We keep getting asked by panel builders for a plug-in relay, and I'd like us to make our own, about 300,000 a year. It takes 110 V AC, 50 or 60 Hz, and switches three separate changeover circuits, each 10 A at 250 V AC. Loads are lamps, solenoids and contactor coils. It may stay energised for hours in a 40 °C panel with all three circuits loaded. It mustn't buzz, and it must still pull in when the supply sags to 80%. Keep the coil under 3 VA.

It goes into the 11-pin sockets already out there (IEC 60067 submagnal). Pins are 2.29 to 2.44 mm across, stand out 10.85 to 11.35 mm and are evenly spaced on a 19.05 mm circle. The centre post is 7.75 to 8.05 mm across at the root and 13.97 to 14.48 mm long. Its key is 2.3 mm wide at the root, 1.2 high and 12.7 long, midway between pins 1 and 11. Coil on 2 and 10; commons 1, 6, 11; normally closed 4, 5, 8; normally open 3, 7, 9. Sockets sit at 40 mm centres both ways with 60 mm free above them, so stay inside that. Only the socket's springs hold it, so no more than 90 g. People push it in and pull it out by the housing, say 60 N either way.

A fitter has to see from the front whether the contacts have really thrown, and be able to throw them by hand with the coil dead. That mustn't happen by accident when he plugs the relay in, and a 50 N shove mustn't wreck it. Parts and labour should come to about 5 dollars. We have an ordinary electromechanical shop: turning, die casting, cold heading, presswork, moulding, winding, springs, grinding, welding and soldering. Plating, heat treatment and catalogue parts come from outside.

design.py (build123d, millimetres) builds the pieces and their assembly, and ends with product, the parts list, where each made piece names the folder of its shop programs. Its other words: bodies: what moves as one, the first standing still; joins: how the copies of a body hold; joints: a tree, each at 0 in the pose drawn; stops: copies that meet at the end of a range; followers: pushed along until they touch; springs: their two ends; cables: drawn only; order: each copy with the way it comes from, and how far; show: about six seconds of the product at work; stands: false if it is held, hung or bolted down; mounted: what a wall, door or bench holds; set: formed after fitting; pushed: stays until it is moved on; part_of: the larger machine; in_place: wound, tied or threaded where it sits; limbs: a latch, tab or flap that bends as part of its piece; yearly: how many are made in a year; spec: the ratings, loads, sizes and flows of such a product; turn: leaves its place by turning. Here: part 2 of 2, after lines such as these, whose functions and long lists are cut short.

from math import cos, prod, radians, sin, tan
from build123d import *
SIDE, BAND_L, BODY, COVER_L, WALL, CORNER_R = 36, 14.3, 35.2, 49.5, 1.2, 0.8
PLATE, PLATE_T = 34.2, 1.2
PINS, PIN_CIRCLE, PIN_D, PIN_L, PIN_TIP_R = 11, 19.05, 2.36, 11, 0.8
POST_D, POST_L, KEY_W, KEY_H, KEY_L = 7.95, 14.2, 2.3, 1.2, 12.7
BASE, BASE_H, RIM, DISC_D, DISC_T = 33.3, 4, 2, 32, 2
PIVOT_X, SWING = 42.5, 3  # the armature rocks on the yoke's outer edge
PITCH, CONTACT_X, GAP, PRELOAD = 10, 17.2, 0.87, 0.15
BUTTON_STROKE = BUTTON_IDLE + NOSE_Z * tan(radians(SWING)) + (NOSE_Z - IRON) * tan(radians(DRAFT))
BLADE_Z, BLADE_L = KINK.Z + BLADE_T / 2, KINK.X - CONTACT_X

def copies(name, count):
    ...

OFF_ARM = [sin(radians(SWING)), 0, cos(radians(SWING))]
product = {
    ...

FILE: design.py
    # The wires are soldered to the works, threaded into the pins as the works go onto the base, and soldered in the tips
    "order": [
        {"group": "blades", "steps": [{"put": copies("Blade", 3)}, {"put": copies("Moving contact", 3), "from": [0, 0, 1], "travel": 6}]},
        {"group": "magnet", "steps": [
            {"put": ["Yoke-1"]},
            {"group": "coil", "steps": [{"put": ["Bobbin-1"]}, {"put": ["Winding-1"], "in_place": "wound"}, {"put": ["Coil tape-1"], "in_place": "wound"}]},
            {"put": ["@coil"], "from": [0, 0, 1], "travel": 25},
            {"put": ["Insulator-1"], "from": [0, 0, 1], "travel": 10},
            {"put": ["Core-1"], "from": [0, 0, 1], "travel": 25},
            {"put": ["Shading ring-1"], "from": [0, 0, 1], "travel": 5}]},
        {"group": "rocker", "steps": [
            {"put": ["Armature-1"]},
            {"put": ["Carrier-1"], "from": OFF_ARM, "travel": 8},
            {"put": ["@blades"], "from": OFF_ARM, "travel": 8},
            {"put": ["Clamp-1"], "from": OFF_ARM, "travel": 8},
            {"put": copies("Lead solder", 3), "from": OFF_ARM, "travel": 8}]},
        {"group": "closed terminals", "steps": [{"put": copies("Terminal", 3)}, {"put": copies("Fixed contact", 3), "from": [0, 0, -1], "travel": 5}]},
        {"group": "open terminals", "steps": [{"put": copies("Terminal", 6)[3:]}, {"put": copies("Fixed contact", 6)[3:], "from": [0, 0, 1], "travel": 5}]},
        {"group": "works", "steps": [
            {"put": ["Deck-1"]},
            {"put": ["@closed terminals"], "from": [1, 0, 0], "travel": 15},
            {"put": ["@open terminals"], "from": [1, 0, 0], "travel": 15},
            {"put": copies("Coil tag", 2), "from": [1, 0, 0], "travel": 15},
            {"put": ["@magnet"], "from": [1, 0, 0], "travel": 15},
            *[{"put": [joint], "from": [0, side, 0], "travel": 12} for joint, side in zip(copies("Tag solder", 2), (1, -1))],
            # The blade tips go between the fixed contacts, the armature drops over the horns, and only then is the spring hooked on
            {"put": ["@rocker"], "turn": {"at": [CONTACT_X, 0, BLADE_Z], "axis": [0, -1, 0], "angle": SWING}, "from": [1, 0, 0], "travel": 30},
            {"put": ["Spring-1"], "from": [0, 1, 0], "travel": 15},
            {"put": ["Flag lever-1"], "from": [0, 0, 1], "travel": 15}]},
        {"group": "case", "steps": [
            {"put": ["Cover-1"]},
            *[{"put": [piece], "from": [1, 0, 0], "travel": 8} for piece in ("Button spring-1", "Test button-1", "Top plate-1")]]},
        {"put": ["Base-1"]},
        {"put": copies("Pin", PINS), "from": [-1, 0, 0], "travel": 20},
        {"put": ["@works"], "from": [1, 0, 0], "travel": 15},
        {"put": ["@case"], "from": [1, 0, 0], "travel": 55},
    ],
    "show": [{"move": {joint: to}, "seconds": seconds} for joint, to, seconds in (
        ("pull-in", SWING, 0.7), ("pull-in", SWING, 0.6), ("pull-in", 0, 0.7), ("pull-in", SWING, 0.7), ("pull-in", 0, 0.7),
        ("test", BUTTON_STROKE, 1), ("test", BUTTON_STROKE, 0.6), ("test", 0, 1))],
    "stands": False, "mounted": copies("Pin", PINS), "part_of": "control panel with an 11-pin socket",  # the panel holds the fuses
    "spec": {"volts": 110, "watts": 1.6, "size": [POST_L + DISC_T + COVER_L + PLATE_T, SIDE, SIDE], "grams": 80,
             "work": [{"drive": "test", "by": "finger", "out": "pull-in", "travel": SWING}],
             "loads": [*[{"on": "Cover-1", "newtons": 60, "way": [way, 0, 0]} for way in (1, -1)],  # out of the socket, and into it
                       {"joint": "test", "newtons": 50}]},
}
